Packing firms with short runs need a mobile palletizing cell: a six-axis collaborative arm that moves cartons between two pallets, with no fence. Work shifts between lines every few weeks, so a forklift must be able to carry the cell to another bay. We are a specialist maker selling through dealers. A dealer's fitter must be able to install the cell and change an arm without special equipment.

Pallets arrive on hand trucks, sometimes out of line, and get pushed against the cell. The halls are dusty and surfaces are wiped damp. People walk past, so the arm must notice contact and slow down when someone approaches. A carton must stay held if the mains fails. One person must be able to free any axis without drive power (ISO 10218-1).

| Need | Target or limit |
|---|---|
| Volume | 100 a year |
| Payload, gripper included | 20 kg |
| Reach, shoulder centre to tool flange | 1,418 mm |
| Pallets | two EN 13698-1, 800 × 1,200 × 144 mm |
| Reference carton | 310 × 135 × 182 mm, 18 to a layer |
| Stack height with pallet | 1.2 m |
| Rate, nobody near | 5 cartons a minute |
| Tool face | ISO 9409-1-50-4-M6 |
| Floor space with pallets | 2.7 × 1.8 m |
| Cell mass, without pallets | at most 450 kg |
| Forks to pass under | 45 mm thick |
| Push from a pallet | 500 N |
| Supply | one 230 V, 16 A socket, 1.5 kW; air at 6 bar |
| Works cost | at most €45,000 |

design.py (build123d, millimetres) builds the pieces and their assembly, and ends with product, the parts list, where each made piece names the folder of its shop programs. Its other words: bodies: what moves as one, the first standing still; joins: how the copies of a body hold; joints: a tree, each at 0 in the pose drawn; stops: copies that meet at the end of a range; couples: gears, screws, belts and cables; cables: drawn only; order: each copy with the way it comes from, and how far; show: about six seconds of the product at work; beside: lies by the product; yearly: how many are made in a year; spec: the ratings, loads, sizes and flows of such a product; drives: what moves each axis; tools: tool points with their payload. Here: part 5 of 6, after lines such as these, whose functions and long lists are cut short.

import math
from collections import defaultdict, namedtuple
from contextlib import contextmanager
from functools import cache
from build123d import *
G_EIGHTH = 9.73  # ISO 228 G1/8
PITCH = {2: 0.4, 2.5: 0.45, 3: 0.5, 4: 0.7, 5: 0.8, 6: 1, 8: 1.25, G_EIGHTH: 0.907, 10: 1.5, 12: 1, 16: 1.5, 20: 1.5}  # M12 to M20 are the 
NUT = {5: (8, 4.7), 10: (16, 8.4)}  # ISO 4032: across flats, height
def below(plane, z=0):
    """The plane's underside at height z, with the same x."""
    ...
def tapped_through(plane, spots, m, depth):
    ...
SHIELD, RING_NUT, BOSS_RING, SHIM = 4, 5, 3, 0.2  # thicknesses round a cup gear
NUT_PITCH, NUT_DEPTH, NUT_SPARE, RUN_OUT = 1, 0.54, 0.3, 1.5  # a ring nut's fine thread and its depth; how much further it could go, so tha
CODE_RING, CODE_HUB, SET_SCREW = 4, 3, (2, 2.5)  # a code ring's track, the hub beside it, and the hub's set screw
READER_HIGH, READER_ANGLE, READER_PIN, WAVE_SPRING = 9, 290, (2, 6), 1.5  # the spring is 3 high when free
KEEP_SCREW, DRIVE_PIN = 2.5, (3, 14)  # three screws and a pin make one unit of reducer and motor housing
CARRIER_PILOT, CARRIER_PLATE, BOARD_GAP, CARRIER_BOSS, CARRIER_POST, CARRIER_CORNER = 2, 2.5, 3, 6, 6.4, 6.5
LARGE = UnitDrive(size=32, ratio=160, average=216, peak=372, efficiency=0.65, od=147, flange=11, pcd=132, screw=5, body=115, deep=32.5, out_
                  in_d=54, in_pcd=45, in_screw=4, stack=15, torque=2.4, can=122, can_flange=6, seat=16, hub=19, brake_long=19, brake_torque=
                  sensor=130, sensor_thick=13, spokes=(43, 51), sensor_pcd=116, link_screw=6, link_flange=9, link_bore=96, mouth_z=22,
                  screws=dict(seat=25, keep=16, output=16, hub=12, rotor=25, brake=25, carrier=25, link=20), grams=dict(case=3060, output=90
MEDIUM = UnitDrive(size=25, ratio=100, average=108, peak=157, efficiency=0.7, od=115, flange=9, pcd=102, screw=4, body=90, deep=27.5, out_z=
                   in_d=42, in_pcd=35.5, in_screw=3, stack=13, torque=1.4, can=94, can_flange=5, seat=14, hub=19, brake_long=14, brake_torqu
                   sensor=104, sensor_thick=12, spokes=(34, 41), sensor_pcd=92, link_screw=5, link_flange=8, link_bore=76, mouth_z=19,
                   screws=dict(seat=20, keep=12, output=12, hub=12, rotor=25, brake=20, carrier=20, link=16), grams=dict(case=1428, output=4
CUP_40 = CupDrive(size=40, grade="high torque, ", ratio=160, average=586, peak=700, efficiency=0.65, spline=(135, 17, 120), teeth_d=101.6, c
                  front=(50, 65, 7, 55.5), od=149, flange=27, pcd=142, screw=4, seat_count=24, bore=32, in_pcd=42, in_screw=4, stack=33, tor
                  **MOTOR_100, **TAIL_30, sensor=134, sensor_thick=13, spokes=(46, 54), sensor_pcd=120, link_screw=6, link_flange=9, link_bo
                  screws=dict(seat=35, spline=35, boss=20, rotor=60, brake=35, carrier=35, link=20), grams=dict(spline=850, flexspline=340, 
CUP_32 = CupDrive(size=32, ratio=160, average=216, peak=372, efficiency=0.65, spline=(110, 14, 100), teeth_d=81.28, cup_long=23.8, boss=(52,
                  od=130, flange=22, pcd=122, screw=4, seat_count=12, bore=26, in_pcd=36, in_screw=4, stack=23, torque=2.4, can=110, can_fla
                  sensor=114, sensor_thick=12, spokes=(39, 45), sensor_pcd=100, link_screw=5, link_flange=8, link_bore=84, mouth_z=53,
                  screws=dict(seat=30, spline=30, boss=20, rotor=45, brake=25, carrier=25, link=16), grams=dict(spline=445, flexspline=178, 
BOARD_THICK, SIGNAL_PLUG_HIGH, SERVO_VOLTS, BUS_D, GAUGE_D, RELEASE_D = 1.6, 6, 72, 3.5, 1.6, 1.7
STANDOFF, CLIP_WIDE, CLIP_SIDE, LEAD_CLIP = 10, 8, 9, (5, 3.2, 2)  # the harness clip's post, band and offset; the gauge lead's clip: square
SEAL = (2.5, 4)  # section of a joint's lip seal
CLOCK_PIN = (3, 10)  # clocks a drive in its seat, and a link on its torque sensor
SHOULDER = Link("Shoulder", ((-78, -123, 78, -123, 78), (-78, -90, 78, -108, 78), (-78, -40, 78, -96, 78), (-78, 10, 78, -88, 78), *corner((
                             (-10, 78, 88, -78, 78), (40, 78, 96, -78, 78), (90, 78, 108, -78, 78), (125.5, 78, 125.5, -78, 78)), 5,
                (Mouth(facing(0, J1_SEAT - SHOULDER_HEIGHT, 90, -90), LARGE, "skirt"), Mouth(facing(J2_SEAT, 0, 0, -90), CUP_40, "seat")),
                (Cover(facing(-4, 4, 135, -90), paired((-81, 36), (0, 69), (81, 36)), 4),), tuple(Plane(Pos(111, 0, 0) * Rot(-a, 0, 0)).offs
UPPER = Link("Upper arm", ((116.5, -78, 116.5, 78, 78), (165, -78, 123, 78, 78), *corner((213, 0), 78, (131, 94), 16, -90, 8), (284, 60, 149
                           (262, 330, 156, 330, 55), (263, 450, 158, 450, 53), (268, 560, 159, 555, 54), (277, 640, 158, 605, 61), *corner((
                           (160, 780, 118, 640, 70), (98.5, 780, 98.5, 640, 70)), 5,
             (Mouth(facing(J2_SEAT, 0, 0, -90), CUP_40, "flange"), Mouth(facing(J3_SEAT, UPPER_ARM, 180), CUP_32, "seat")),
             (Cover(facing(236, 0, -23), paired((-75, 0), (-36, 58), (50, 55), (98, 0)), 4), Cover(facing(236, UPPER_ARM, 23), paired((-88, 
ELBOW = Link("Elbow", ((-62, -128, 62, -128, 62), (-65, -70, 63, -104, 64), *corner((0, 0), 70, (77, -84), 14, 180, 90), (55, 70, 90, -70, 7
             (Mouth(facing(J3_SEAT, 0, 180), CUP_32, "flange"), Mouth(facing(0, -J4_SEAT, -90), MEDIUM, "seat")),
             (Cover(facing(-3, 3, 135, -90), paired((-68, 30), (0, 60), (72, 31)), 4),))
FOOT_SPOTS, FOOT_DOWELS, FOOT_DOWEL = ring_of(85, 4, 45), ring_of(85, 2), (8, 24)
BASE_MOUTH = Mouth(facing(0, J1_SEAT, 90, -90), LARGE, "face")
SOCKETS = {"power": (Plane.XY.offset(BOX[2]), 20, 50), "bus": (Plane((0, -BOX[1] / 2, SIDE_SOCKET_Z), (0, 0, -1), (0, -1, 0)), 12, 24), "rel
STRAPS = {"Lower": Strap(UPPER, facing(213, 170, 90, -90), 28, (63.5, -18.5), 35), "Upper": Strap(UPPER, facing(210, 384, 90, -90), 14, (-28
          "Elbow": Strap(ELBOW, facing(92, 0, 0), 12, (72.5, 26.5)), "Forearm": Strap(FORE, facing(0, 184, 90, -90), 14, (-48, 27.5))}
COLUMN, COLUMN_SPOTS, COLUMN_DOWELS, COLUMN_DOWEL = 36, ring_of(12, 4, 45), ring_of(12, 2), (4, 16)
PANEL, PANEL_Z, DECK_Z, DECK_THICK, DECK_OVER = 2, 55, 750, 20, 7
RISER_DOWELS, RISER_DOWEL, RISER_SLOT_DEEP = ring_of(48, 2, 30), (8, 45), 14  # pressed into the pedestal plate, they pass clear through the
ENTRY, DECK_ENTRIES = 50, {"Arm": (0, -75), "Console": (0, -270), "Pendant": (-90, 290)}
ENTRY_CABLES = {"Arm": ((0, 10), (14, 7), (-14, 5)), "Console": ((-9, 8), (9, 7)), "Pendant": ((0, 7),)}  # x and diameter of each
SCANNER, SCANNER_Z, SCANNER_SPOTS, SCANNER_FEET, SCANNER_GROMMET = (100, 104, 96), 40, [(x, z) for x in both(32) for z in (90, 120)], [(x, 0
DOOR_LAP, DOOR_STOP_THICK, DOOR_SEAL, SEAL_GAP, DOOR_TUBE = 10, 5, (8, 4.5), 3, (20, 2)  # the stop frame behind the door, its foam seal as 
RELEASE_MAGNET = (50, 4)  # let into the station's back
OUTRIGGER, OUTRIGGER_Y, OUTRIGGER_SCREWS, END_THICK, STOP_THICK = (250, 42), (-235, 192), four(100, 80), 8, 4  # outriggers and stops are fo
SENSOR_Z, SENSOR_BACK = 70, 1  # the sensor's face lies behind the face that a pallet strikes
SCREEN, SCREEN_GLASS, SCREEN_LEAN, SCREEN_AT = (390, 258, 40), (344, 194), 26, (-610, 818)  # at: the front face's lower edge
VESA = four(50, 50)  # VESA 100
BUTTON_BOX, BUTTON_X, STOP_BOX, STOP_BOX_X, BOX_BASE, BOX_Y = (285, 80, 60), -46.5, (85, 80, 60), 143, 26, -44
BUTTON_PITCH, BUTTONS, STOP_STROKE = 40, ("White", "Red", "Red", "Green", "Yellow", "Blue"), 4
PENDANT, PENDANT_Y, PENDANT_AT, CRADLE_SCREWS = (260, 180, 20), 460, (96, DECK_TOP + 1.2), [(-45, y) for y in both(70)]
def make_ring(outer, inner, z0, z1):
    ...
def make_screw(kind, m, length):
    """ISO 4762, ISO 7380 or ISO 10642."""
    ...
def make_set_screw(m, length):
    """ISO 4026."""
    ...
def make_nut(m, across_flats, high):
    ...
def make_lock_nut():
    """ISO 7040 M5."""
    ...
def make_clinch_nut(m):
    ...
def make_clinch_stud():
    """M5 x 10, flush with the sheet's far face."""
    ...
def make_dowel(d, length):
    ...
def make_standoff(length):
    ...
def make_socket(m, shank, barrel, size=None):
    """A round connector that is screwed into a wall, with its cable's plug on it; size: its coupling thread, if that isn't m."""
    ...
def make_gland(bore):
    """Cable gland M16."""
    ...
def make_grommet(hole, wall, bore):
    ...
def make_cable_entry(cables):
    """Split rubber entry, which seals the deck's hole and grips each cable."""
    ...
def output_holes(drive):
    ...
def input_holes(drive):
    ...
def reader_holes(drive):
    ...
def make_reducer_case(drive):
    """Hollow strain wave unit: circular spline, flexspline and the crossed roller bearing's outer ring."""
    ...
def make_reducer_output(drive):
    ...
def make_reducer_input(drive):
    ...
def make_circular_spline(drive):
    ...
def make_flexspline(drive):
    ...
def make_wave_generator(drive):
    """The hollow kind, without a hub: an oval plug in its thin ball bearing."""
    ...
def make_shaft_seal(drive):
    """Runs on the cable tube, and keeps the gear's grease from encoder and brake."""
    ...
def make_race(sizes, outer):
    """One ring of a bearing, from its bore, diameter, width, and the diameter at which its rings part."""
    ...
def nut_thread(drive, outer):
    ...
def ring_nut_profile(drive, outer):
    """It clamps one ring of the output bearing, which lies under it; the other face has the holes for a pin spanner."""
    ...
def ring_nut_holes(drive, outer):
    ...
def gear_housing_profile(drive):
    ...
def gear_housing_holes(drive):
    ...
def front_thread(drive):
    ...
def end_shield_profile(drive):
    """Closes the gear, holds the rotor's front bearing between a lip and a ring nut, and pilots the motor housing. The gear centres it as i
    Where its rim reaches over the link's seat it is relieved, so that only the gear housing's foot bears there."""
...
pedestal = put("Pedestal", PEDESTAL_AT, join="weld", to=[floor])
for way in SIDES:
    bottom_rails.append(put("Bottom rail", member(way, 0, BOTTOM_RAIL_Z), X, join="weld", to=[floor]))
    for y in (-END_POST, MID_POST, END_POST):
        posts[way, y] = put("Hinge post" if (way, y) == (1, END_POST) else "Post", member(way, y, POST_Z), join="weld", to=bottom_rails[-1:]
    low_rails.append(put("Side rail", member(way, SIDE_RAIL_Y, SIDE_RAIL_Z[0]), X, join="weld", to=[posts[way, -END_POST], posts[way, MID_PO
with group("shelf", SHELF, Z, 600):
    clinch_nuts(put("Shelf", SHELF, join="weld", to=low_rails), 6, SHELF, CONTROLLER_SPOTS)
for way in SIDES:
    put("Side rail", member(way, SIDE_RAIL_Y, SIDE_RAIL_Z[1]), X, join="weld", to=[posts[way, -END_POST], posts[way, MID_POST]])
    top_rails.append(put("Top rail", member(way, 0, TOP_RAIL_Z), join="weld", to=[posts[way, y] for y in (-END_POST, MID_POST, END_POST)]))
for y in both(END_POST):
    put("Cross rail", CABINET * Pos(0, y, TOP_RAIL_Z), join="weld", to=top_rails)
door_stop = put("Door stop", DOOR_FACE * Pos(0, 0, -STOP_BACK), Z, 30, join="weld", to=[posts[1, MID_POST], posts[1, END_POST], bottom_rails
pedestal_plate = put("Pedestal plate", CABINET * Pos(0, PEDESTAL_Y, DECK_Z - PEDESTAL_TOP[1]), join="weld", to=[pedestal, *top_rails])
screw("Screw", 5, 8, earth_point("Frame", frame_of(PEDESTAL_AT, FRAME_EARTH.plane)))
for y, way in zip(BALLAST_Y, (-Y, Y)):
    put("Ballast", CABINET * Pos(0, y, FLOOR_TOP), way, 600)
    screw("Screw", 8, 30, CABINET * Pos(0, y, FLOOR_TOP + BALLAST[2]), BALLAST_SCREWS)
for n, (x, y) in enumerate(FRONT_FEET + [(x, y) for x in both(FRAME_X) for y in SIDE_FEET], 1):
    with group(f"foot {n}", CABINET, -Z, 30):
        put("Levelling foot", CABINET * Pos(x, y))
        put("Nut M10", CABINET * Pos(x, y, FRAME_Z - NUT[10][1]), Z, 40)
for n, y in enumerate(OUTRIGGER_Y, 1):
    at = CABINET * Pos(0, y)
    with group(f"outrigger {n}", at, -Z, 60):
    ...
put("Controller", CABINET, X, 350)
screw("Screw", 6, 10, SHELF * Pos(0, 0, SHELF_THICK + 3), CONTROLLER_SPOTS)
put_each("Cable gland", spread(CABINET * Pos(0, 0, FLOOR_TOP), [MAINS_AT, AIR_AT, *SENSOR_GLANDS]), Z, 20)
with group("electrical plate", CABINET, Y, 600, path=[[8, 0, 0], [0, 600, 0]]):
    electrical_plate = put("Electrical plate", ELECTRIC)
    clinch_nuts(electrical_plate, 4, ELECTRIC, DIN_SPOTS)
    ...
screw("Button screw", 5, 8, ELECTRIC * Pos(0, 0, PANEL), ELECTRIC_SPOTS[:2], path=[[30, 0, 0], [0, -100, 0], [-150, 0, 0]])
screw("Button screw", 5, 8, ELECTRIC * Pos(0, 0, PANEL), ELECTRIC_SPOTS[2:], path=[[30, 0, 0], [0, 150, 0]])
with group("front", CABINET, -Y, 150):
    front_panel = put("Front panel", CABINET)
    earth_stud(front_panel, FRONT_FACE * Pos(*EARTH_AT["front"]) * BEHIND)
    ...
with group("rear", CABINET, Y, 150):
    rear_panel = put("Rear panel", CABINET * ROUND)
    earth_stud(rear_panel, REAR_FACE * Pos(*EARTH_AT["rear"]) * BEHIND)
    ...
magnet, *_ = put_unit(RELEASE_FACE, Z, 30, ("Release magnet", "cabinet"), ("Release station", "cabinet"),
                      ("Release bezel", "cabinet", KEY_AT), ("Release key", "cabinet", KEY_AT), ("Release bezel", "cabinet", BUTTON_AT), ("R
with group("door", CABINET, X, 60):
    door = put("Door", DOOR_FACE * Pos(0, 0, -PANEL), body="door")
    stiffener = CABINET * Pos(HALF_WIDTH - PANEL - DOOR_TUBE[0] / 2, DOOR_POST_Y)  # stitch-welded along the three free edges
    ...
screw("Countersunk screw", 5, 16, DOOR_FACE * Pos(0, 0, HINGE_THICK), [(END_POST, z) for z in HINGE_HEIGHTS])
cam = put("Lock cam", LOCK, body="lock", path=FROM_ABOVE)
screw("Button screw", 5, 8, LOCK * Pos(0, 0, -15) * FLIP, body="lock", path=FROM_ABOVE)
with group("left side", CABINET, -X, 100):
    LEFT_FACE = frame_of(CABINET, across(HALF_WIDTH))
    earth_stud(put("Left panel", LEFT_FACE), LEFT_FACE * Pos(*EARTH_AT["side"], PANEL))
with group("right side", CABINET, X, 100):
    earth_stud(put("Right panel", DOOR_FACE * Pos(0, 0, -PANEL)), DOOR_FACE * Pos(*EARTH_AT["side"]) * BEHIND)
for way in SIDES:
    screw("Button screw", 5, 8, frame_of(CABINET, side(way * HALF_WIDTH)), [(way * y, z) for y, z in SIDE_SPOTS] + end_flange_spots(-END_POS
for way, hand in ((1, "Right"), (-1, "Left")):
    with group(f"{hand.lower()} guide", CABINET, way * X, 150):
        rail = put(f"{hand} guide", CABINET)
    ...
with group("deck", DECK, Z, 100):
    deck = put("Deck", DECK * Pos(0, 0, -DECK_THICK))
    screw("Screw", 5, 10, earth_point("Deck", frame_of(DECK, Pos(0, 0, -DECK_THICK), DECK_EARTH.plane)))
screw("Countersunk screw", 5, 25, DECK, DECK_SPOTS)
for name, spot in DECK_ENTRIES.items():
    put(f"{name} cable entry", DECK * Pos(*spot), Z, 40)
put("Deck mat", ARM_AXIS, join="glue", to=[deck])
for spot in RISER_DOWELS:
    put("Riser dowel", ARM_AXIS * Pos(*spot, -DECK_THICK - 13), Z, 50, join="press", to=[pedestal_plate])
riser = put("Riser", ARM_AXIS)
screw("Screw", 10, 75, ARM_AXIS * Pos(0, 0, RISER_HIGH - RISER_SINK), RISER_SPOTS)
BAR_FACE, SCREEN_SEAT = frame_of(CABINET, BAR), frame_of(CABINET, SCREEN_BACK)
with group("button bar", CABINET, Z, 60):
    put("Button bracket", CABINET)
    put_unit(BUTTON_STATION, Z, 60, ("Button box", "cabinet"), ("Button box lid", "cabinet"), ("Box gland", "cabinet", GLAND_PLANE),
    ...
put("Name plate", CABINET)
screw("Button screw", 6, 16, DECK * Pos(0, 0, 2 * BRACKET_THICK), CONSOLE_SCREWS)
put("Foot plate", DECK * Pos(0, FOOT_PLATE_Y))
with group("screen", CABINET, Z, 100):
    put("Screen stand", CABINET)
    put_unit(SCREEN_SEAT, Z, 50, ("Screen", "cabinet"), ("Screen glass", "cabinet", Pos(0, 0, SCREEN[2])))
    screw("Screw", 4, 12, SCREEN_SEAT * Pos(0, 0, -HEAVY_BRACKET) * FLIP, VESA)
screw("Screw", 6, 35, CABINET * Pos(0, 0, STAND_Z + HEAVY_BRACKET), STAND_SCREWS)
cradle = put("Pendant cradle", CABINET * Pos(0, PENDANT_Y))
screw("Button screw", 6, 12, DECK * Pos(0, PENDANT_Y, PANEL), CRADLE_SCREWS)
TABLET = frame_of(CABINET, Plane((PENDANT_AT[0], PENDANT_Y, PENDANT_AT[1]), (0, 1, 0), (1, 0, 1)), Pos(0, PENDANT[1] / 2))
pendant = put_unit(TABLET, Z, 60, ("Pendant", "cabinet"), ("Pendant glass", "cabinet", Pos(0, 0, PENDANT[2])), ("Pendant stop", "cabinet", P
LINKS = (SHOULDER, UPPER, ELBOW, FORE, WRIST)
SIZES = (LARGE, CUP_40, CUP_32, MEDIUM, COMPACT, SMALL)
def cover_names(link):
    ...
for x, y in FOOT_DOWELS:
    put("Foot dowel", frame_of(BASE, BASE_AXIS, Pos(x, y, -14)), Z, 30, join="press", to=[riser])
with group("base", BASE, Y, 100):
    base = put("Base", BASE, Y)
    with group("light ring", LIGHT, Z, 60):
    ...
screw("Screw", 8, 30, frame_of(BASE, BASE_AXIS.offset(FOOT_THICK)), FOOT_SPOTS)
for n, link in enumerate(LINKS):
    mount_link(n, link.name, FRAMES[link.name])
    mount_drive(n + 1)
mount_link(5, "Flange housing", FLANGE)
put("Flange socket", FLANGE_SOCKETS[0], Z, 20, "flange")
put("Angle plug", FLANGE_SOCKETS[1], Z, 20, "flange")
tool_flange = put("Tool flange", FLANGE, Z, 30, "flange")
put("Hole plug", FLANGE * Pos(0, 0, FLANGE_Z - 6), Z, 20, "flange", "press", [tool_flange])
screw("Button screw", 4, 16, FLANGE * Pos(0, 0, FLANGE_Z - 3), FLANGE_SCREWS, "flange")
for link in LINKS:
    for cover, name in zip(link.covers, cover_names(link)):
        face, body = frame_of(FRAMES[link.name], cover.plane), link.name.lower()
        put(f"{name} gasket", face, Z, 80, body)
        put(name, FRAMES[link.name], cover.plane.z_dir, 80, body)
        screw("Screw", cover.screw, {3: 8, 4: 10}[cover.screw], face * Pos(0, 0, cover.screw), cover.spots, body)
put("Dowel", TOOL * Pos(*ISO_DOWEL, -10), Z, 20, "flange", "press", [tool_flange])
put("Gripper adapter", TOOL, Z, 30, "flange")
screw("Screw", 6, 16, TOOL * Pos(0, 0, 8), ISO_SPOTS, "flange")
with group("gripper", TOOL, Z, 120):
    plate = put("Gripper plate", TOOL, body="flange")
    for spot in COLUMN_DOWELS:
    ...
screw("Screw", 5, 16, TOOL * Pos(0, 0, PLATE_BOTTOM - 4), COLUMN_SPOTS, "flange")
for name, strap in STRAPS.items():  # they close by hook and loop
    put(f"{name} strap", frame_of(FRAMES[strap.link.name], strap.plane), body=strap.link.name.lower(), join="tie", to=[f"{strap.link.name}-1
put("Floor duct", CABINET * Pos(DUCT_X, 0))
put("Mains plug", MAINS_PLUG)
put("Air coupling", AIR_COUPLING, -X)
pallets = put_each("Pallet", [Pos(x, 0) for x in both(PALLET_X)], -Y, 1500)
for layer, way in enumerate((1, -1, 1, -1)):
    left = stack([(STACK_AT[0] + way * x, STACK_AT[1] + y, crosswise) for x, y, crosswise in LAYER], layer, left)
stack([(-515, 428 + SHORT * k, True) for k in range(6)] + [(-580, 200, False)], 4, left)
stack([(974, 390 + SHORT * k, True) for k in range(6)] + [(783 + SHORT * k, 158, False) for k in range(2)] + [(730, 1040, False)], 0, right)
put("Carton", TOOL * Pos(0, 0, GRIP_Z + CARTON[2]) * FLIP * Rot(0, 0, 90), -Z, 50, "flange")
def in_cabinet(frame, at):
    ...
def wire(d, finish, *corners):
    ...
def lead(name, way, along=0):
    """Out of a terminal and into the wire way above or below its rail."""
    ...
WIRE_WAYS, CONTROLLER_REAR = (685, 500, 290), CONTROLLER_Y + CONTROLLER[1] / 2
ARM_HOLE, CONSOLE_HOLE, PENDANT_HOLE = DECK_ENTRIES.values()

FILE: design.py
wire(7, "black rubber", in_cabinet(SCREEN_SEAT, (100, -40, 0)), in_cabinet(SCREEN_SEAT, (100, -40, -50)), (9, CONSOLE_HOLE[1], 840), (9, CONSOLE_HOLE[1], 660), (-100, -150, 660), (-100, -60, WIRE_WAYS[1]), *lead("Computer", 1, -25)[::-1])
wire(7, "black rubber", in_cabinet(TABLET, (-PENDANT[0] / 2 - 12, 25, 10)), in_cabinet(TABLET, (-PENDANT[0] / 2 - 12, 70, 10)), (*PENDANT_HOLE, 880), (*PENDANT_HOLE, 705), (-100, -40, 705), (40, -150, 550), (40, CONTROLLER_REAR, 550))


# ================================================================ the product
def copies(name, piece):
    return [frame * piece for frame in PLACES[name]]


def thread(male, m, start, end, pitch=None):
    return {"male": male, "d": m, "pitch": pitch or PITCH[m], "from": list(start), "to": list(end)}


def threads(*groups):
    return [thread(False, h.d, point(h.plane.location, (x, y, 0)), point(h.plane.location, (x, y, -h.thread))) for h in groups if h.thread for x, y in h.spots]


def stud(m, length, pitch=None):
    return [thread(True, m, (0, 0, 0), (0, 0, -length), pitch)]


def ring_thread(drive, outer, male, start, end):
    """The thread of a ring nut, or of its seat."""
    return thread(male, nut_thread(drive, outer), (0, 0, start), (0, 0, end), NUT_PITCH)


PIECES = {}


def made(name, material, finish, *holes, turned_threads=()):
    listed = [*threads(*holes), *turned_threads]
    PIECES[name] = {"folder": name.lower().replace(" ", "_"), "material": material, "finish": finish, **({"threads": listed} if listed else {})}


def bought(name, sold_as, material, finish, grams, tapped_holes=None, **more):
    PIECES[name] = {"bought": sold_as, "material": material, "finish": finish, "grams": grams, **({"threads": tapped_holes} if tapped_holes else {}), **more}


STEEL, SHEET_STEEL, STAINLESS, ALUMINIUM, STRONG_ALUMINIUM, CASTING = "mild steel S235", "steel DC01", "stainless steel 304", "aluminium 6061-T6", "aluminium 7075-T6", "aluminium A356"
WHITE, ARM_WHITE, BLACK, GREEN, DARK = "#e4e7e8 paint", "#ecebe4 paint", "black paint", "#58b82e", "black plastic"
for name, tube in TUBES.items():
    made(name, STEEL, WHITE, *tube.holes)
for names, material, finish in ((("Floor plate", "Ballast", "Pedestal plate", "Shelf"), STEEL, WHITE), (("Left panel", "Right panel", "Door"), SHEET_STEEL, WHITE), (("Electrical plate",), "galvanised steel DX51D", "zinc steel"),
                                (("Deck",), ALUMINIUM, "#cfd3cf paint"), (("Foot plate",), ALUMINIUM, "aluminium"), (("Deck mat",), "rubber EPDM", "black rubber"), (("Status pane",), "acrylic", "#4fdca8 plastic"),
                                (("Outrigger end", "Guide end"), STAINLESS, "stainless steel")):
    for name in names:
        made(name, material, finish, *PLATES[name].drilled)
for names, material, finish in ((("Status bracket",), SHEET_STEEL, WHITE), (("Scanner bracket", "Screen stand"), STEEL, BLACK), (("Pendant cradle",), SHEET_STEEL, BLACK),
                                (("Name plate", "Button bracket", "Outrigger", "Flare"), STAINLESS, "stainless steel")):
    for name in names:
        made(name, material, finish, *BRACKETS[name].drilled)
for way, hand in ((1, "Right"), (-1, "Left")):
    made(f"{hand} guide", STAINLESS, "stainless steel")
    made(f"{hand} stop", STAINLESS, "stainless steel", *pallet_stop(way).drilled)
made("Door stop", STEEL, WHITE)
made("Front panel", SHEET_STEEL, WHITE)
made("Rear panel", SHEET_STEEL, WHITE)
made("Riser", ALUMINIUM, "aluminium", *RISER_HOLES)
made("Status board", "FR4", "green plastic")
made("Base", CASTING, BLACK, *mouth_holes(BASE_MOUTH), PAD_HOLES)
made("Connector box", ALUMINIUM, BLACK, *BOX_HOLES)
made("Light ring", "resin", GREEN + " plastic")
made("Band half", "PA12", GREEN + " plastic")
for link in LINKS:
    made(link.name, CASTING, ARM_WHITE, *mouth_holes(link.mouths[0]), *mouth_holes(link.mouths[1]), *map(cover_holes, link.covers))
    for name in cover_names(link):
        made(name, "PA12", ARM_WHITE)
        made(f"{name} gasket", "rubber NBR", "dark grey rubber")
made("Flange ring", ALUMINIUM, GREEN + " paint")
made("Flange housing", ALUMINIUM, BLACK, *FLANGE_HOUSING_HOLES)
made("Tool flange", STRONG_ALUMINIUM, BLACK, *TOOL_FLANGE_HOLES)
made("Gripper adapter", ALUMINIUM, BLACK, *ADAPTER_HOLES)
made("Gripper plate", ALUMINIUM, "aluminium", *PLATE_HOLES)
made("Sieve", "aluminium 5052-H32", "aluminium")
made("Foam pad", "foam", "dark grey foam")
made("Gripper shell", "PA12", "#dcdedb plastic")
made("Bumper", "PA12", DARK)


def ball_bearing(sizes):
    sold_as = {17: "BEARING 6803", 25: "BEARING 6805"}.get(sizes[0], "sealed thin section ball bearing {} x {} x {}".format(*sizes))
    for ring in ("outer", "inner"):
        PIECES[f"Bearing {ring} {sizes[0]}"] = {"bought": sold_as, "material": "bearing steel 100Cr6", "finish": "steel"}


for drive in dict.fromkeys(SIZES):
    tag, grams, bore, tail = drive.tag, drive.grams, drive.tube[0], drive.bearing[0]
    motor, brake = f"frameless servo motor {drive.stator} x {drive.stack}, {SERVO_VOLTS} V, {drive.torque} N m, with thermistor", f"spring-applied brake {drive.brake} mm, {SERVO_VOLTS} V, {drive.brake_torque} N m, with centring spigot"
    if drive.cup:
        reducer, roller = f"strain wave reducer, cup component set, size {drive.size}, {drive.ratio}:1, {drive.grade}hollow wave generator", "sealed crossed roller bearing {} x {} x {}".format(*drive.roller)
        bought(f"Circular spline {tag}", reducer, "steel", "steel", grams["spline"])
        bought(f"Flexspline {tag}", reducer, "steel", "steel", grams["flexspline"])
        bought(f"Wave generator {tag}", reducer, "steel", "steel", grams["wave"], threads(input_holes(drive)))
        for ring in ("outer", "inner"):
            bought(f"Roller bearing {ring} {drive.roller[0]}", roller, "bearing steel 100Cr6", "steel", grams[ring])
        ball_bearing(drive.front)
        bought(f"Shaft seal {tag}", f"shaft seal {bore} x {drive.bore} x 4", "rubber FKM", "black rubber", 2)
        bought(f"Friction shim {tag}", f"diamond-coated friction shim for a size {drive.size} flexspline", "steel", "dark grey paint", round(drive.size / 12))
        made(f"Gear housing {tag}", STRONG_ALUMINIUM, "aluminium", *gear_housing_holes(drive), turned_threads=[ring_thread(drive, True, False, drive.out_z, drive.out_z - RING_NUT - NUT_SPARE)])
        made(f"End shield {tag}", ALUMINIUM, "aluminium", turned_threads=[thread(False, front_thread(drive), (0, 0, drive.front_z - RING_NUT), (0, 0, drive.front_z + NUT_SPARE), NUT_PITCH)])
        made(f"Front ring nut {tag}", "steel C45", "steel", turned_threads=[thread(True, front_thread(drive), (0, 0, RING_NUT), (0, 0, 0), NUT_PITCH)])
        made(f"Bearing spacer {tag}", "steel C45", "steel")
        made(f"Outer ring nut {tag}", "steel C45", "steel", turned_threads=[ring_thread(drive, True, True, RING_NUT, 0)])
        made(f"Inner ring nut {tag}", "steel C45", "steel", turned_threads=[ring_thread(drive, False, False, RING_NUT, 0)])
        made(f"Boss ring {tag}", "steel C45", "steel")
    else:
        reducer = f"hollow-shaft strain wave reducer, size {drive.size}, {drive.ratio}:1, {drive.grade}with crossed roller output bearing"
        bought(f"Reducer case {tag}", reducer, "steel", "steel", grams["case"])
        bought(f"Reducer output {tag}", reducer, "steel", "steel", grams["output"], threads(output_holes(drive)))
        bought(f"Reducer input {tag}", reducer, "steel", "steel", grams["input"], threads(input_holes(drive)))
        made(f"Tube hub {tag}", ALUMINIUM, "aluminium", *tube_hub_holes(drive))
    bought(f"Stator {tag}", motor, "steel", "copper", grams["stator"])
    bought(f"Rotor {tag}", motor, "steel", "blackened steel", grams["rotor"])
    bought(f"Brake {tag}", brake, "steel", "zinc steel", grams["brake"], threads(reader_holes(drive)))
    bought(f"Brake disc {tag}", brake, "steel", "blackened steel", grams["disc"])
    ball_bearing(drive.bearing)
    ball_bearing(drive.tube_bearing[:3])
    bought(f"Wave spring {drive.bearing[1]}", f"wave spring for a {drive.bearing[1]} mm bearing, 3 free, 50 N at {WAVE_SPRING}", "spring steel", "steel", 1)
    for name, output in (("Motor code ring", False), ("Output code ring", True)):
        bought(f"{name} {tail}", f"magnetic {name.lower()}, {drive.tail + 9:g} mm, with set screw hub", "steel", "blackened steel", round(tail * (0.53 if output else 0.67)), threads(code_ring_hole(drive, output)))
    bought(f"Encoder head {tail}", f"dual absolute magnetic encoder for {drive.tail + 9:g} mm rings, 19 bit, with two dowel holes and a battery-backed count of turns", "PBT", DARK, 3)
    bought(f"Gauge foil {tag}", f"two separate strain gauge full bridges on polyimide foil, {2 * drive.spokes[1] - 3} mm", "polyimide", "#b8741f plastic", 1)
    bought(f"Harness grip {drive.bundle}", f"slit strain relief bush for a {2 * grip_seat(drive):g} mm hole, cables to {drive.bundle} mm", "rubber NBR", "black rubber", round(bore / 7))
    bought(f"Harness clip {drive.bundle}", f"nylon P-clip {drive.bundle} mm, M3", "PA6", "white plastic", 1)
    bought(f"Joint seal {tag}", f"lip seal ring {drive.od + 1 - 2 * SEAL[0]:g} x {drive.od + 1} x {SEAL[1]}", "rubber NBR", "black rubber", round(drive.od / 30))
    bought(f"Cable bush {bore}", f"nylon cable bush, {bore - 2 * drive.tube[1]:g} mm bore", "PA6", DARK, 1)
    made(f"Motor housing {tag}", ALUMINIUM, "aluminium", *motor_housing_holes(drive))
    made(f"Rotor shaft {tag}", STRONG_ALUMINIUM, "aluminium")
    made(f"Cable tube {tag}", ALUMINIUM, "aluminium")
    made(f"Torque sensor {tag}", STRONG_ALUMINIUM, "aluminium", *sensor_holes(drive), *sensor_radial_holes(drive),
         turned_threads=[ring_thread(drive, False, True, drive.roller_z - RING_NUT, drive.roller_z + NUT_SPARE)] if drive.cup else [])
    made(f"Board carrier {drive.brake_long}", ALUMINIUM, "aluminium", *carrier_holes(drive))
    made(f"Driver board {drive.board}", "FR4", "green plastic")
bought(f"Standoff M3x{STANDOFF}", f"hexagon standoff M3 x {STANDOFF}, male-female", "brass", "brass", 2, [*stud(3, 5), thread(False, 3, (0, 0, STANDOFF), (0, 0, STANDOFF - 7))])
bought("Thermal pad", f"thermal gap pad, {BOARD_GAP} mm, 5 W/mK, self-adhesive", "silicone", "#8fa7c4 rubber", 2)
bought("Lead clip", "self-adhesive wire clip, 5 mm", "PA6", "white plastic", 0.1)
PIECES.update({name: {"bought": standard} for name, standard in {**SCREWS, "Nut M5": "ISO4032 M5", "Lock nut M5": "ISO7040 M5", "Nut M10": "ISO4032 M10", "Clinch nut M4": "CLINCH M4", "Clinch nut M6": "CLINCH M6",
                                                                 "Dowel": "ISO2338 6x16", "Clocking pin": "ISO2338 3x10", "O-ring": "ORING 11x2"}.items()})
for name, size in (("Riser dowel", RISER_DOWEL), ("Foot dowel", FOOT_DOWEL), ("Gripper dowel", COLUMN_DOWEL), ("Drive pin", DRIVE_PIN), ("Encoder pin", READER_PIN)):
    PIECES[name] = {"bought": "ISO2338 {}x{}".format(*size)}
PIECES["Earth stud"] = {"bought": "STUD M5x10"}
bought("Hole plug", "sealing plug for an 8 mm hole", "rubber NBR", "black rubber", 1)
PIECES["Lock washer"] = {"bought": "toothed lock washer DIN 6797 A 5.3", "material": "spring steel", "finish": "zinc steel"}
bought("Earth lug", "ring terminal for an M5 earth stud, 2.5 mm2", "copper", "zinc steel", 1)
bought("Levelling foot", "levelling foot M10 x 50, 30 mm", "steel", "zinc steel", 60, [thread(True, 10, (0, 0, 24), (0, 0, 74))])
bought("Controller", "robot controller, 230 V 1.2 kW, with 72 V servo supply and brake chopper, two-channel safety inputs and outputs, and fan", "steel", "#3b3a38 paint", 20000)
bought("Cable gland", "cable gland M16", "PA6", DARK, 10, stud(16, 8))
bought("Pallet sensor", "diffuse light sensor M12, 24 V", "brass", "chrome", 25, stud(12, STOP_THICK - SENSOR_BACK))
bought("DIN rail", "DIN rail 35 x 7.5, 400 long", "steel", "zinc steel", 135)
for name, sold_as, finish, grams in (("Circuit breaker", "circuit breaker, two poles, 230 V 16 A", "light grey plastic", 240), ("Terminal row", "row of DIN terminal blocks 2.5 mm2, with earth blocks", "grey plastic", 200),
                                     ("Contactor", "safety contactor 230 V 16 A, coil 24 V", "dark grey plastic", 480), ("Power supply", "power supply 230 V to 24 V 10 A, fused, rail-mounted", "aluminium", 900),
                                     ("Safety relay", "two-channel safety relay 24 V, with prompt outputs and outputs delayed by 1 s", "yellow plastic", 200),
                                     ("Mains terminals", "covered terminal blocks for the supply, 4 mm2, 230 V 32 A: line, neutral and a protective earth block that grips the rail", "grey plastic", 50),
                                     ("Brake release module", "battery module 24 V 1.2 Ah with charger and an isolated, fused, pulsed output of 72 V 0.3 A, rail-mounted", "grey plastic", 1400),
                                     ("Encoder battery", "battery module 3.6 V for the encoders, fused, rail-mounted", "grey plastic", 180),
                                     ("Computer", "fanless industrial computer 24 V 30 W", "dark grey paint", 1200), ("Router", "router with network switch 24 V 8 W", "blue plastic", 350)):
    bought(name, sold_as, "PC-ABS V0", finish, grams)
bought("Air unit", "filter regulator 6 bar with bowl, drain and gauge, lockable venting hand valve and pressure switch 24 V", "aluminium", "light grey paint", 650, threads(AIR_UNIT_HOLES))
bought("Gland nut", "lock nut M16 x 1.5 for a cable gland", "PA6", DARK, 2, [thread(False, 16, (0, 0, 0), (0, 0, 5))])
for name, material, finish, grams in (("Release station", "PC", "#e3e01c plastic", 220), ("Release magnet", "ferrite", "black plastic", 38),
                                      ("Release bezel", "zinc", "chrome", 40), ("Release key", "brass", "chrome", 10), ("Release button", "PC", DARK, 3)):
    bought(name, "hand-held brake release station, with a key switch for six axes, a two-pole hold-to-run button, a magnet in its back and 3 m of coiled lead", material, finish, grams)
bought("Filter fan", "filter fan 24 V 5 W, snap-in, 125 mm cut-out", "ABS", "light grey plastic", 450)
bought("Outlet filter", "outlet filter, snap-in, 125 mm cut-out", "ABS", "light grey plastic", 150)
bought("Switch knob", "lockable knob for a main switch, 22 mm", "PA6", "red plastic", 60, stud(22, 12, 1.5))
bought("Switch block", "main switch, two poles, 230 V 20 A", "PA6", "grey plastic", 130, [thread(False, 22, (0, 0, -PANEL), (0, 0, -PANEL - 13), 1.5)])
for name in ("Hinge leaf", "Door leaf"):
    bought(name, "surface hinge 40 x 62, 180 degrees", "zinc", "chrome", 55)
bought("Lock housing", "quarter-turn lock, 22 mm", "zinc", "chrome", 25, stud(22, 12, 1.5))
bought("Lock insert", "quarter-turn lock, 22 mm", "zinc", "chrome", 12, [thread(False, 5, (0, 0, -15), (0, 0, -5))])
bought("Lock nut", "panel nut M22 x 1.5", "zinc", "zinc steel", 9, [thread(False, 22, (0, 0, 0), (0, 0, 5), 1.5)])
bought("Lock cam", "cranked cam with ramps, for a quarter-turn lock", "steel", "zinc steel", 17)
bought("Scanner grommet", "rubber grommet for a 14 mm hole", "rubber EPDM", "black rubber", 1)
for name, cables in ENTRY_CABLES.items():
    bought(f"{name} cable entry", f"split cable entry grommet IP65 with strain relief, for a {ENTRY} mm hole and {' + '.join(str(d) for _, d in cables)} mm cable", "rubber EPDM", "black rubber", 50)
bought("Door seal", "self-adhesive EPDM foam seal, {:g} x {:g}".format(*DOOR_SEAL), "foam", "dark grey foam", 9)
SAFETY_SCANNER = "safety laser scanner 24 V 4 W, 275 degrees, 3 m, with switched warning and protective fields"
bought("Scanner", SAFETY_SCANNER, "PC", DARK, 640, threads(tapped_through(below(Plane.XY, 3), SCANNER_FEET, 5, 10)))
bought("Scanner sole", SAFETY_SCANNER, "aluminium", "yellow paint", 60)
bought("Scanner screw", SAFETY_SCANNER, "stainless steel 304", "stainless steel", 1.2)
bought("Screen", "touch monitor 15.6 inch, 24 V 20 W, VESA 100", "aluminium", BLACK, 3200, threads(tapped_through(below(Plane.XY), VESA, 4, 9)))
bought("Screen glass", "touch monitor 15.6 inch, 24 V 20 W, VESA 100", "glass", "#bccbe8 plastic", 170)
STATION, STOP_SWITCH = "control station 24 V with six lit push buttons", "emergency stop station, two channels, twist to release"
bought("Button box", STATION, "PC", DARK, 260, threads(tapped_through(below(Plane.XY), [(x - BUTTON_X, 0) for x, _ in BOX_SPOTS["buttons"]], 4, 10)))
bought("Button box lid", STATION, "PC", "#dfe1e0 plastic", 180)
bought("Box gland", STATION, "PA6", DARK, 10)
bought("Button box screw", STATION, "stainless steel 304", "stainless steel", 0.25)
bought("Button bezel", STATION, "zinc", "chrome", 40)
for colour in set(BUTTONS):
    bought(f"{colour} button", STATION, "PC", f"{colour.lower()} plastic", 3)
bought("Stop box", STOP_SWITCH, "PC", DARK, 90, threads(tapped_through(below(Plane.XY), [(x - STOP_BOX_X, 0) for x, _ in BOX_SPOTS["stop"]], 4, 10)))
bought("Stop box lid", STOP_SWITCH, "PC", "#e3e01c plastic", 70)
bought("Stop box screw", STOP_SWITCH, "stainless steel 304", "stainless steel", 0.25)
bought("Stop box plug", STOP_SWITCH, "PC", DARK, 3)
bought("Stop collar", STOP_SWITCH, "PC", "#e3e01c plastic", 50)
bought("Stop button", STOP_SWITCH, "PC", "#dc3b40 plastic", 20)
for name, material, finish, grams in (("Pendant", "PC-ABS", DARK, 1100), ("Pendant glass", "glass", "#c9d3e4 plastic", 90), ("Pendant stop", "PC", "#c8182c plastic", 40)):
    bought(name, "tablet teach pendant 24 V with stop switch", material, finish, grams)
bought("Base connector", "power connector M23, six poles, 630 V 28 A, earth leading, M20 panel thread, with its plug", "brass", "chrome", 150, stud(20, 8))
bought("Bus connector", "circular connector M12, twelve poles, 30 V, A-coded, with its angled plug", "brass", DARK, 25, stud(12, 6))
bought("Release connector", "circular connector M16, seven poles, 125 V, keyed, with its plug", "brass", "chrome", 60, stud(16, 8))
bought("Light strip", "green LED strip 24 V 3 W", "TPU", "white plastic", 10)
bought("Flange socket", "circular connector M12, keyed, with its cap", "brass", "chrome", 25, stud(12, 6))
bought("Angle plug", "circular connector M12, keyed, with its angled plug", "brass", DARK, 25, stud(12, 6))
bought("Gripper socket", "circular connector M12, keyed, with its plug", "brass", DARK, 20, stud(12, 7))
bought("Air fitting", "push-in fitting G1/8 for 8 mm tube", "brass", "chrome", 15, stud(G_EIGHTH, 7))
bought("Ejector", "multi-stage vacuum ejector, 100 L/min free, -63 kPa, normally open, with valves 24 V, check valve, blow-off, IO-Link pressure switch and silencer", "aluminium", "aluminium", 190, threads(*EJECTOR_PORTS))
for name in STRAPS:
    bought(f"{name} strap", "hook-and-loop strap with a tube eye", "fabric", "black fabric", 15)
bought("Floor duct", "floor cable duct 78 x 50", "PVC", "#e6dc2a plastic", 750)
bought("Mains plug", "mains plug CEE 7/7, 230 V 16 A", "PVC", DARK, 50)
bought("Air coupling", "air coupling for 8 mm tube", "brass", "brass", 55)
bought("Pallet", "Euro pallet 800 x 1200", "pine", "pine", 22000, prop=True)
bought("Carton", "carton 310 x 135 x 182", "card", "#b4875a paint", 2000, prop=True)

POSES = {"over right": (-28.8, -13.8, -11.2, 0, 2.7, -28.8),
         "on right": (-28.8, -34.6, -25, 0, 9.6, -28.8),
         "lifted": (-17.4, 25.9, -16.5, 0, -42.4, -17.4),
         "at the rear": (54.1, 11.5, -61.6, 30, -73.1, -35.9),
         "over left": (176.8, 23.2, -41.2, 0, -64.4, -3.2),
         "on left": (176.8, 14.4, -27.8, 0, -42.2, -3.2)}
CYCLE = (("over right", 0.6), ("on right", 0.5), ("over right", 0.5), ("lifted", 0.8), ("at the rear", 1.4), ("over left", 2.4), ("on left", 0.5))

if __name__ == "__main__":
    assembly = Compound(children=[
        *copies("Floor plate", make_plate(PLATES["Floor plate"])),  # Floor plate
        *copies("Pedestal", make_tube(TUBES["Pedestal"])),  # Pedestal
        *copies("Bottom rail", make_tube(TUBES["Bottom rail"])),  # Bottom rail
        *copies("Post", make_tube(TUBES["Post"])),  # Post
        *copies("Hinge post", make_tube(TUBES["Hinge post"])),  # Hinge post
        *copies("Side rail", make_tube(TUBES["Side rail"])),  # Side rail
        *copies("Shelf", make_plate(PLATES["Shelf"])),  # Shelf
        *copies("Clinch nut M6", make_clinch_nut(6)),  # Clinch nut M6
        *copies("Top rail", make_tube(TUBES["Top rail"])),  # Top rail
        *copies("Cross rail", make_tube(TUBES["Cross rail"])),  # Cross rail
        *copies("Door stop", make_door_stop()),  # Door stop
        *copies("Pedestal plate", make_plate(PLATES["Pedestal plate"])),  # Pedestal plate
        *copies("Lock washer", make_lock_washer()),  # Lock washer
        *copies("Earth lug", make_earth_lug()),  # Earth lug
        *copies("Screw M5x8", make_screw("ISO4762", 5, 8)),  # Screw M5x8
        *copies("Ballast", make_plate(PLATES["Ballast"])),  # Ballast
        *copies("Screw M8x30", make_screw("ISO4762", 8, 30)),  # Screw M8x30
        *copies("Levelling foot", make_foot()),  # Levelling foot
        *copies("Nut M10", make_nut(10, *NUT[10])),  # Nut M10
        *copies("Outrigger", make_bracket(BRACKETS["Outrigger"])),  # Outrigger
        *copies("Outrigger end", make_plate(PLATES["Outrigger end"])),  # Outrigger end
        *copies("Screw M8x12", make_screw("ISO4762", 8, 12)),  # Screw M8x12
        *copies("Controller", make_controller()),  # Controller
        *copies("Screw M6x10", make_screw("ISO4762", 6, 10)),  # Screw M6x10
        *copies("Cable gland", make_gland(10)),  # Cable gland
        *copies("Electrical plate", make_plate(PLATES["Electrical plate"])),  # Electrical plate
        *copies("Clinch nut M4", make_clinch_nut(4)),  # Clinch nut M4

        *copies("Earth stud", make_clinch_stud()),  # Earth stud
        *copies("Nut M5", make_nut(5, *NUT[5])),  # Nut M5
        *copies("DIN rail", make_din_rail()),  # DIN rail
        *copies("Button screw M4x6", make_screw("ISO7380", 4, 6)),  # Button screw M4x6
        *copies("Mains terminals", make_unit("Mains terminals")),  # Mains terminals
        *copies("Circuit breaker", make_unit("Circuit breaker")),  # Circuit breaker
        *copies("Terminal row", make_unit("Terminal row")),  # Terminal row
        *copies("Contactor", make_unit("Contactor")),  # Contactor
        *copies("Power supply", make_unit("Power supply")),  # Power supply
        *copies("Safety relay", make_unit("Safety relay")),  # Safety relay
        *copies("Brake release module", make_unit("Brake release module")),  # Brake release module
        *copies("Encoder battery", make_unit("Encoder battery")),  # Encoder battery
        *copies("Computer", make_unit("Computer")),  # Computer
        *copies("Router", make_unit("Router")),  # Router
        *copies("Button screw M5x8", make_screw("ISO7380", 5, 8)),  # Button screw M5x8
        *copies("Front panel", make_front_panel()),  # Front panel
        *copies("Status pane", make_plate(PLATES["Status pane"])),  # Status pane
        *copies("Status bracket", make_bracket(BRACKETS["Status bracket"])),  # Status bracket
        *copies("Standoff M3x10", make_standoff(STANDOFF)),  # Standoff M3x10
        *copies("Status board", make_status_board()),  # Status board
        *copies("Screw M3x6", make_screw("ISO4762", 3, 6)),  # Screw M3x6
        *copies("Button screw M5x12", make_screw("ISO7380", 5, 12)),  # Button screw M5x12
        *copies("Lock nut M5", make_lock_nut()),  # Lock nut M5
        *copies("Scanner bracket", make_bracket(BRACKETS["Scanner bracket"])),  # Scanner bracket
        *copies("Scanner", make_scanner()),  # Scanner
        *copies("Scanner sole", make_scanner_sole()),  # Scanner sole
        *copies("Scanner screw", make_slotted_head(9, 3)),  # Scanner screw
        *copies("Button screw M5x16", make_screw("ISO7380", 5, 16)),  # Button screw M5x16
        *copies("Scanner grommet", make_grommet(14, PANEL, 7)),  # Scanner grommet
        *copies("Rear panel", make_rear_panel()),  # Rear panel
        *copies("Filter fan", make_filter(58)),  # Filter fan
        *copies("Outlet filter", make_filter(22)),  # Outlet filter
        *copies("Switch knob", make_switch_knob()),  # Switch knob
        *copies("Switch block", make_switch_block()),  # Switch block
        *copies("Air unit", make_air_unit()),  # Air unit
        *copies("Button screw M5x10", make_screw("ISO7380", 5, 10)),  # Button screw M5x10
        *copies("Gland nut", make_nut(16, 22, 5)),  # Gland nut
        *copies("Release magnet", make_ring(RELEASE_MAGNET[0], 0, 0, RELEASE_MAGNET[1])),  # Release magnet
        *copies("Release station", make_release_station()),  # Release station
        *copies("Release bezel", make_bezel(12)),  # Release bezel
        *copies("Release key", make_selector()),  # Release key
        *copies("Release button", make_button_cap()),  # Release button
        *copies("Door", make_plate(PLATES["Door"])),  # Door
        *copies("Door post", make_tube(TUBES["Door post"])),  # Door post
        *copies("Door rail", make_tube(TUBES["Door rail"])),  # Door rail
        *copies("Door seal", make_door_seal()),  # Door seal
        *copies("Hinge leaf", make_hinge_leaf(moving=False)),  # Hinge leaf
        *copies("Door leaf", make_hinge_leaf(moving=True)),  # Door leaf
        *copies("Countersunk screw M5x20", make_screw("ISO10642", 5, 20)),  # Countersunk screw M5x20
        *copies("Lock housing", make_lock_housing()),  # Lock housing
        *copies("Lock insert", make_lock_insert()),  # Lock insert
        *copies("Lock nut", make_nut(22, 27, 5)),  # Lock nut
        *copies("Lock cam", make_lock_cam()),  # Lock cam
        *copies("Countersunk screw M5x16", make_screw("ISO10642", 5, 16)),  # Countersunk screw M5x16
        *copies("Left panel", make_plate(PLATES["Left panel"])),  # Left panel
        *copies("Right panel", make_plate(PLATES["Right panel"])),  # Right panel
        *copies("Right guide", make_guide(1)),  # Right guide
        *copies("Flare", make_flare()),  # Flare
        *copies("Guide end", make_plate(PLATES["Guide end"])),  # Guide end
        *copies("Button screw M6x12", make_screw("ISO7380", 6, 12)),  # Button screw M6x12
        *copies("Right stop", make_pallet_stop(1)),  # Right stop
        *copies("Screw M8x20", make_screw("ISO4762", 8, 20)),  # Screw M8x20
        *copies("Pallet sensor", make_socket(12, STOP_THICK - SENSOR_BACK, 45)),  # Pallet sensor
        *copies("Left guide", make_guide(-1)),  # Left guide
        *copies("Left stop", make_pallet_stop(-1)),  # Left stop
        *copies("Deck", make_plate(PLATES["Deck"])),  # Deck
        *copies("Screw M5x10", make_screw("ISO4762", 5, 10)),  # Screw M5x10
        *copies("Countersunk screw M5x25", make_screw("ISO10642", 5, 25)),  # Countersunk screw M5x25
        *copies("Arm cable entry", make_cable_entry(ENTRY_CABLES["Arm"])),  # Arm cable entry
        *copies("Console cable entry", make_cable_entry(ENTRY_CABLES["Console"])),  # Console cable entry
        *copies("Pendant cable entry", make_cable_entry(ENTRY_CABLES["Pendant"])),  # Pendant cable entry
        *copies("Deck mat", make_plate(PLATES["Deck mat"])),  # Deck mat
        *copies("Riser dowel", make_dowel(*RISER_DOWEL)),  # Riser dowel
        *copies("Riser", make_riser()),  # Riser
        *copies("Screw M10x75", make_screw("ISO4762", 10, 75)),  # Screw M10x75
        *copies("Button bracket", make_bracket(BRACKETS["Button bracket"])),  # Button bracket
        *copies("Button box", make_box_base(BUTTON_BOX, BOX_SPOTS["buttons"], BUTTON_X)),  # Button box
        *copies("Button box lid", make_box_lid(BUTTON_BOX, button_spots())),  # Button box lid
        *copies("Box gland", make_ring(22, 9, 0, 16)),  # Box gland
        *copies("Button bezel", make_bezel(8)),  # Button bezel
        *copies("White button", make_button_cap()),  # White button
        *copies("Red button", make_button_cap()),  # Red button
        *copies("Green button", make_button_cap()),  # Green button
        *copies("Yellow button", make_button_cap()),  # Yellow button
        *copies("Blue button", make_button_cap()),  # Blue button
        *copies("Button box screw", make_slotted_head(5.4, 1.6)),  # Button box screw
        *copies("Stop box", make_box_base(STOP_BOX, BOX_SPOTS["stop"], STOP_BOX_X)),  # Stop box
        *copies("Stop box lid", make_box_lid(STOP_BOX, [(0, 0)])),  # Stop box lid
        *copies("Stop collar", make_bezel(14)),  # Stop collar
        *copies("Stop button", make_mushroom()),  # Stop button
        *copies("Stop box plug", make_slotted_head(24, 2.5)),  # Stop box plug
        *copies("Stop box screw", make_slotted_head(5.4, 1.6)),  # Stop box screw
        *copies("Button screw M4x12", make_screw("ISO7380", 4, 12)),  # Button screw M4x12
        *copies("Name plate", make_name_plate()),  # Name plate
        *copies("Button screw M6x16", make_screw("ISO7380", 6, 16)),  # Button screw M6x16
        *copies("Foot plate", make_plate(PLATES["Foot plate"])),  # Foot plate
        *copies("Screen stand", make_bracket(BRACKETS["Screen stand"])),  # Screen stand
        *copies("Screen", make_screen()),  # Screen
        *copies("Screen glass", make_glass(*SCREEN_GLASS)),  # Screen glass
        *copies("Screw M4x12", make_screw("ISO4762", 4, 12)),  # Screw M4x12
        *copies("Screw M6x35", make_screw("ISO4762", 6, 35)),  # Screw M6x35
        *copies("Pendant cradle", make_bracket(BRACKETS["Pendant cradle"])),  # Pendant cradle
        *copies("Pendant", make_pendant()),  # Pendant
        *copies("Pendant glass", make_glass(PENDANT[0] - 30, PENDANT[1] - 26)),  # Pendant glass
        *copies("Pendant stop", make_pendant_stop()),  # Pendant stop
        *copies("Foot dowel", make_dowel(*FOOT_DOWEL)),  # Foot dowel
        *copies("Base", make_base()),  # Base
        *copies("Light ring", make_light_ring()),  # Light ring
        *copies("Light strip", make_ring(BASE_NECK + 6.3, BASE_NECK + 2.3, 6, 14)),  # Light strip
        *copies("Joint seal 32", make_joint_seal(LARGE)),  # Joint seal 32
        *copies("Reducer case 32", make_reducer_case(LARGE)),  # Reducer case 32
        *copies("Reducer output 32", make_reducer_output(LARGE)),  # Reducer output 32
        *copies("Reducer input 32", make_reducer_input(LARGE)),  # Reducer input 32
        *copies("Rotor shaft 32", make_rotor_shaft(LARGE)),  # Rotor shaft 32
        *copies("Screw M4x25", make_screw("ISO4762", 4, 25)),  # Screw M4x25
        *copies("Rotor 32", make_rotor(LARGE)),  # Rotor 32
        *copies("Bearing outer 30", make_race((*LARGE.bearing, LARGE.inner_ring), outer=True)),  # Bearing outer 30
        *copies("Bearing inner 30", make_race((*LARGE.bearing, LARGE.inner_ring), outer=False)),  # Bearing inner 30
        *copies("Motor housing 32", make_motor_housing(LARGE)),  # Motor housing 32
        *copies("Clocking pin", make_dowel(*CLOCK_PIN)),  # Clocking pin
        *copies("Drive pin", make_dowel(*DRIVE_PIN)),  # Drive pin
        *copies("Stator 32", make_stator(LARGE)),  # Stator 32
        *copies("Tube hub 32", make_turned(tube_hub_profile(LARGE), tube_hub_holes(LARGE))),  # Tube hub 32
        *copies("Wave spring 42", make_wave_spring(LARGE)),  # Wave spring 42
        *copies("Brake 32", make_brake(LARGE)),  # Brake 32
        *copies("Brake disc 32", make_brake_disc(LARGE)),  # Brake disc 32
        *copies("Encoder pin", make_dowel(*READER_PIN)),  # Encoder pin
        *copies("Screw M3x25", make_screw("ISO4762", 3, 25)),  # Screw M3x25
        *copies("Motor code ring 30", make_encoder_ring(LARGE, output=False)),  # Motor code ring 30
        *copies("Set screw M2x2.5", make_set_screw(*SET_SCREW)),  # Set screw M2x2.5
        *copies("Cable bush 20", make_cable_bush(LARGE)),  # Cable bush 20
        *copies("Cable tube 32", make_cable_tube(LARGE)),  # Cable tube 32
        *copies("Output code ring 30", make_encoder_ring(LARGE, output=True)),  # Output code ring 30
        *copies("Encoder head 30", make_encoder_head(LARGE)),  # Encoder head 30
        *copies("Screw M2x8", make_screw("ISO4762", 2, 8)),  # Screw M2x8
        *copies("Board carrier 19", make_carrier(LARGE)),  # Board carrier 19
        *copies("Bearing outer 20", make_race(LARGE.tube_bearing, outer=True)),  # Bearing outer 20
        *copies("Bearing inner 20", make_race(LARGE.tube_bearing, outer=False)),  # Bearing inner 20
        *copies("Thermal pad", make_thermal_pad(LARGE)),  # Thermal pad
        *copies("Driver board 86", make_driver_board(LARGE)),  # Driver board 86
        *copies("Harness grip 9", make_harness_grip(LARGE)),  # Harness grip 9
        *copies("Harness clip 9", make_harness_clip(LARGE)),  # Harness clip 9
        *copies("Screw M5x25", make_screw("ISO4762", 5, 25)),  # Screw M5x25
        *copies("Torque sensor 32", make_torque_sensor(LARGE)),  # Torque sensor 32
        *copies("Screw M5x16", make_screw("ISO4762", 5, 16)),  # Screw M5x16
        *copies("Screw M2.5x12", make_screw("ISO4762", 2.5, 12)),  # Screw M2.5x12
        *copies("Gauge foil 32", make_gauge_foil(LARGE)),  # Gauge foil 32
        *copies("Lead clip", make_lead_clip()),  # Lead clip
        *copies("Connector box", make_connector_box()),  # Connector box
        *copies("Screw M4x35", make_screw("ISO4762", 4, 35)),  # Screw M4x35
        *copies("Base connector", make_socket(SOCKETS["power"][1], 8, SOCKETS["power"][2], size=23)),  # Base connector
        *copies("Bus connector", make_angle_plug()),  # Bus connector
        *copies("Release connector", make_socket(SOCKETS["release"][1], 8, SOCKETS["release"][2])),  # Release connector
        *copies("Shoulder", make_link(SHOULDER)),  # Shoulder
        *copies("Screw M6x20", make_screw("ISO4762", 6, 20)),  # Screw M6x20
        *copies("Gear housing cup 40", make_turned(gear_housing_profile(CUP_40), gear_housing_holes(CUP_40))),  # Gear housing cup 40
        *copies("Roller bearing outer 80", make_race(CUP_40.roller, outer=True)),  # Roller bearing outer 80
        *copies("Roller bearing inner 80", make_race(CUP_40.roller, outer=False)),  # Roller bearing inner 80
        *copies("Outer ring nut cup 40", make_turned(ring_nut_profile(CUP_40, outer=True), ring_nut_holes(CUP_40, outer=True))),  # Outer ring nut cup 40
        *copies("Torque sensor cup 40", make_torque_sensor(CUP_40)),  # Torque sensor cup 40
        *copies("Inner ring nut cup 40", make_turned(ring_nut_profile(CUP_40, outer=False), ring_nut_holes(CUP_40, outer=False))),  # Inner ring nut cup 40
        *copies("Friction shim cup 40", make_flat_ring(CUP_40, "Friction shim")),  # Friction shim cup 40
        *copies("Flexspline cup 40", make_flexspline(CUP_40)),  # Flexspline cup 40
        *copies("Boss ring cup 40", make_flat_ring(CUP_40, "Boss ring")),  # Boss ring cup 40
        *copies("Circular spline cup 40", make_circular_spline(CUP_40)),  # Circular spline cup 40
        *copies("Rotor shaft cup 40", make_rotor_shaft(CUP_40)),  # Rotor shaft cup 40
        *copies("Bearing outer 50", make_race(CUP_40.front, outer=True)),  # Bearing outer 50
        *copies("Bearing inner 50", make_race(CUP_40.front, outer=False)),  # Bearing inner 50
        *copies("End shield cup 40", make_turned(end_shield_profile(CUP_40), end_shield_holes(CUP_40))),  # End shield cup 40
        *copies("Front ring nut cup 40", make_turned(front_nut_profile(CUP_40), front_nut_holes(CUP_40))),  # Front ring nut cup 40
        *copies("Bearing spacer cup 40", make_turned(spacer_profile(CUP_40), [])),  # Bearing spacer cup 40
        *copies("Wave generator cup 40", make_wave_generator(CUP_40)),  # Wave generator cup 40
        *copies("Shaft seal cup 40", make_shaft_seal(CUP_40)),  # Shaft seal cup 40
        *copies("Screw M4x60", make_screw("ISO4762", 4, 60)),  # Screw M4x60
        *copies("Rotor cup 40", make_rotor(CUP_40)),  # Rotor cup 40
        *copies("Motor housing cup 40", make_motor_housing(CUP_40)),  # Motor housing cup 40
        *copies("Stator cup 40", make_stator(CUP_40)),  # Stator cup 40
        *copies("Brake cup 40", make_brake(CUP_40)),  # Brake cup 40
        *copies("Brake disc cup 40", make_brake_disc(CUP_40)),  # Brake disc cup 40
        *copies("Screw M3x35", make_screw("ISO4762", 3, 35)),  # Screw M3x35
        *copies("Cable tube cup 40", make_cable_tube(CUP_40)),  # Cable tube cup 40
        *copies("Board carrier 30", make_carrier(CUP_40)),  # Board carrier 30
        *copies("Gauge foil cup 40", make_gauge_foil(CUP_40)),  # Gauge foil cup 40
        *copies("Upper arm", make_link(UPPER)),  # Upper arm
        *copies("Joint seal cup 40", make_joint_seal(CUP_40)),  # Joint seal cup 40
        *copies("Gear housing cup 32", make_turned(gear_housing_profile(CUP_32), gear_housing_holes(CUP_32))),  # Gear housing cup 32
        *copies("Roller bearing outer 70", make_race(CUP_32.roller, outer=True)),  # Roller bearing outer 70
        *copies("Roller bearing inner 70", make_race(CUP_32.roller, outer=False)),  # Roller bearing inner 70
        *copies("Outer ring nut cup 32", make_turned(ring_nut_profile(CUP_32, outer=True), ring_nut_holes(CUP_32, outer=True))),  # Outer ring nut cup 32
        *copies("Torque sensor cup 32", make_torque_sensor(CUP_32)),  # Torque sensor cup 32
        *copies("Inner ring nut cup 32", make_turned(ring_nut_profile(CUP_32, outer=False), ring_nut_holes(CUP_32, outer=False))),  # Inner ring nut cup 32
        *copies("Friction shim cup 32", make_flat_ring(CUP_32, "Friction shim")),  # Friction shim cup 32
        *copies("Flexspline cup 32", make_flexspline(CUP_32)),  # Flexspline cup 32
        *copies("Boss ring cup 32", make_flat_ring(CUP_32, "Boss ring")),  # Boss ring cup 32
        *copies("Screw M5x20", make_screw("ISO4762", 5, 20)),  # Screw M5x20
        *copies("Circular spline cup 32", make_circular_spline(CUP_32)),  # Circular spline cup 32
        *copies("Rotor shaft cup 32", make_rotor_shaft(CUP_32)),  # Rotor shaft cup 32
        *copies("Bearing outer 45", make_race(CUP_32.front, outer=True)),  # Bearing outer 45
        *copies("Bearing inner 45", make_race(CUP_32.front, outer=False)),  # Bearing inner 45
        *copies("End shield cup 32", make_turned(end_shield_profile(CUP_32), end_shield_holes(CUP_32))),  # End shield cup 32
        *copies("Front ring nut cup 32", make_turned(front_nut_profile(CUP_32), front_nut_holes(CUP_32))),  # Front ring nut cup 32
        *copies("Bearing spacer cup 32", make_turned(spacer_profile(CUP_32), [])),  # Bearing spacer cup 32
        *copies("Wave generator cup 32", make_wave_generator(CUP_32)),  # Wave generator cup 32
        *copies("Shaft seal cup 32", make_shaft_seal(CUP_32)),  # Shaft seal cup 32
        *copies("Screw M4x45", make_screw("ISO4762", 4, 45)),  # Screw M4x45
        *copies("Rotor cup 32", make_rotor(CUP_32)),  # Rotor cup 32
        *copies("Bearing outer 25", make_race((*MEDIUM.bearing, MEDIUM.inner_ring), outer=True)),  # Bearing outer 25
        *copies("Bearing inner 25", make_race((*MEDIUM.bearing, MEDIUM.inner_ring), outer=False)),  # Bearing inner 25
        *copies("Motor housing cup 32", make_motor_housing(CUP_32)),  # Motor housing cup 32
        *copies("Stator cup 32", make_stator(CUP_32)),  # Stator cup 32
        *copies("Screw M5x30", make_screw("ISO4762", 5, 30)),  # Screw M5x30
        *copies("Wave spring 37", make_wave_spring(CUP_32)),  # Wave spring 37
        *copies("Brake cup 32", make_brake(CUP_32)),  # Brake cup 32
        *copies("Brake disc cup 32", make_brake_disc(CUP_32)),  # Brake disc cup 32
        *copies("Motor code ring 25", make_encoder_ring(CUP_32, output=False)),  # Motor code ring 25
        *copies("Cable tube cup 32", make_cable_tube(CUP_32)),  # Cable tube cup 32
        *copies("Output code ring 25", make_encoder_ring(CUP_32, output=True)),  # Output code ring 25
        *copies("Encoder head 25", make_encoder_head(CUP_32)),  # Encoder head 25
        *copies("Screw M4x30", make_screw("ISO4762", 4, 30)),  # Screw M4x30
        *copies("Gauge foil cup 32", make_gauge_foil(CUP_32)),  # Gauge foil cup 32
        *copies("Elbow", make_link(ELBOW)),  # Elbow
        *copies("Joint seal cup 32", make_joint_seal(CUP_32)),  # Joint seal cup 32
        *copies("Reducer case 25", make_reducer_case(MEDIUM)),  # Reducer case 25
        *copies("Reducer output 25", make_reducer_output(MEDIUM)),  # Reducer output 25
        *copies("Reducer input 25", make_reducer_input(MEDIUM)),  # Reducer input 25
        *copies("Rotor shaft 25", make_rotor_shaft(MEDIUM)),  # Rotor shaft 25
        *copies("Rotor 25", make_rotor(MEDIUM)),  # Rotor 25
        *copies("Motor housing 25", make_motor_housing(MEDIUM)),  # Motor housing 25
        *copies("Stator 25", make_stator(MEDIUM)),  # Stator 25
        *copies("Tube hub 25", make_turned(tube_hub_profile(MEDIUM), tube_hub_holes(MEDIUM))),  # Tube hub 25
        *copies("Brake 25", make_brake(MEDIUM)),  # Brake 25
        *copies("Brake disc 25", make_brake_disc(MEDIUM)),  # Brake disc 25
        *copies("Screw M3x20", make_screw("ISO4762", 3, 20)),  # Screw M3x20
        *copies("Cable tube 25", make_cable_tube(MEDIUM)),  # Cable tube 25
        *copies("Board carrier 14", make_carrier(MEDIUM)),  # Board carrier 14
        *copies("Screw M4x20", make_screw("ISO4762", 4, 20)),  # Screw M4x20
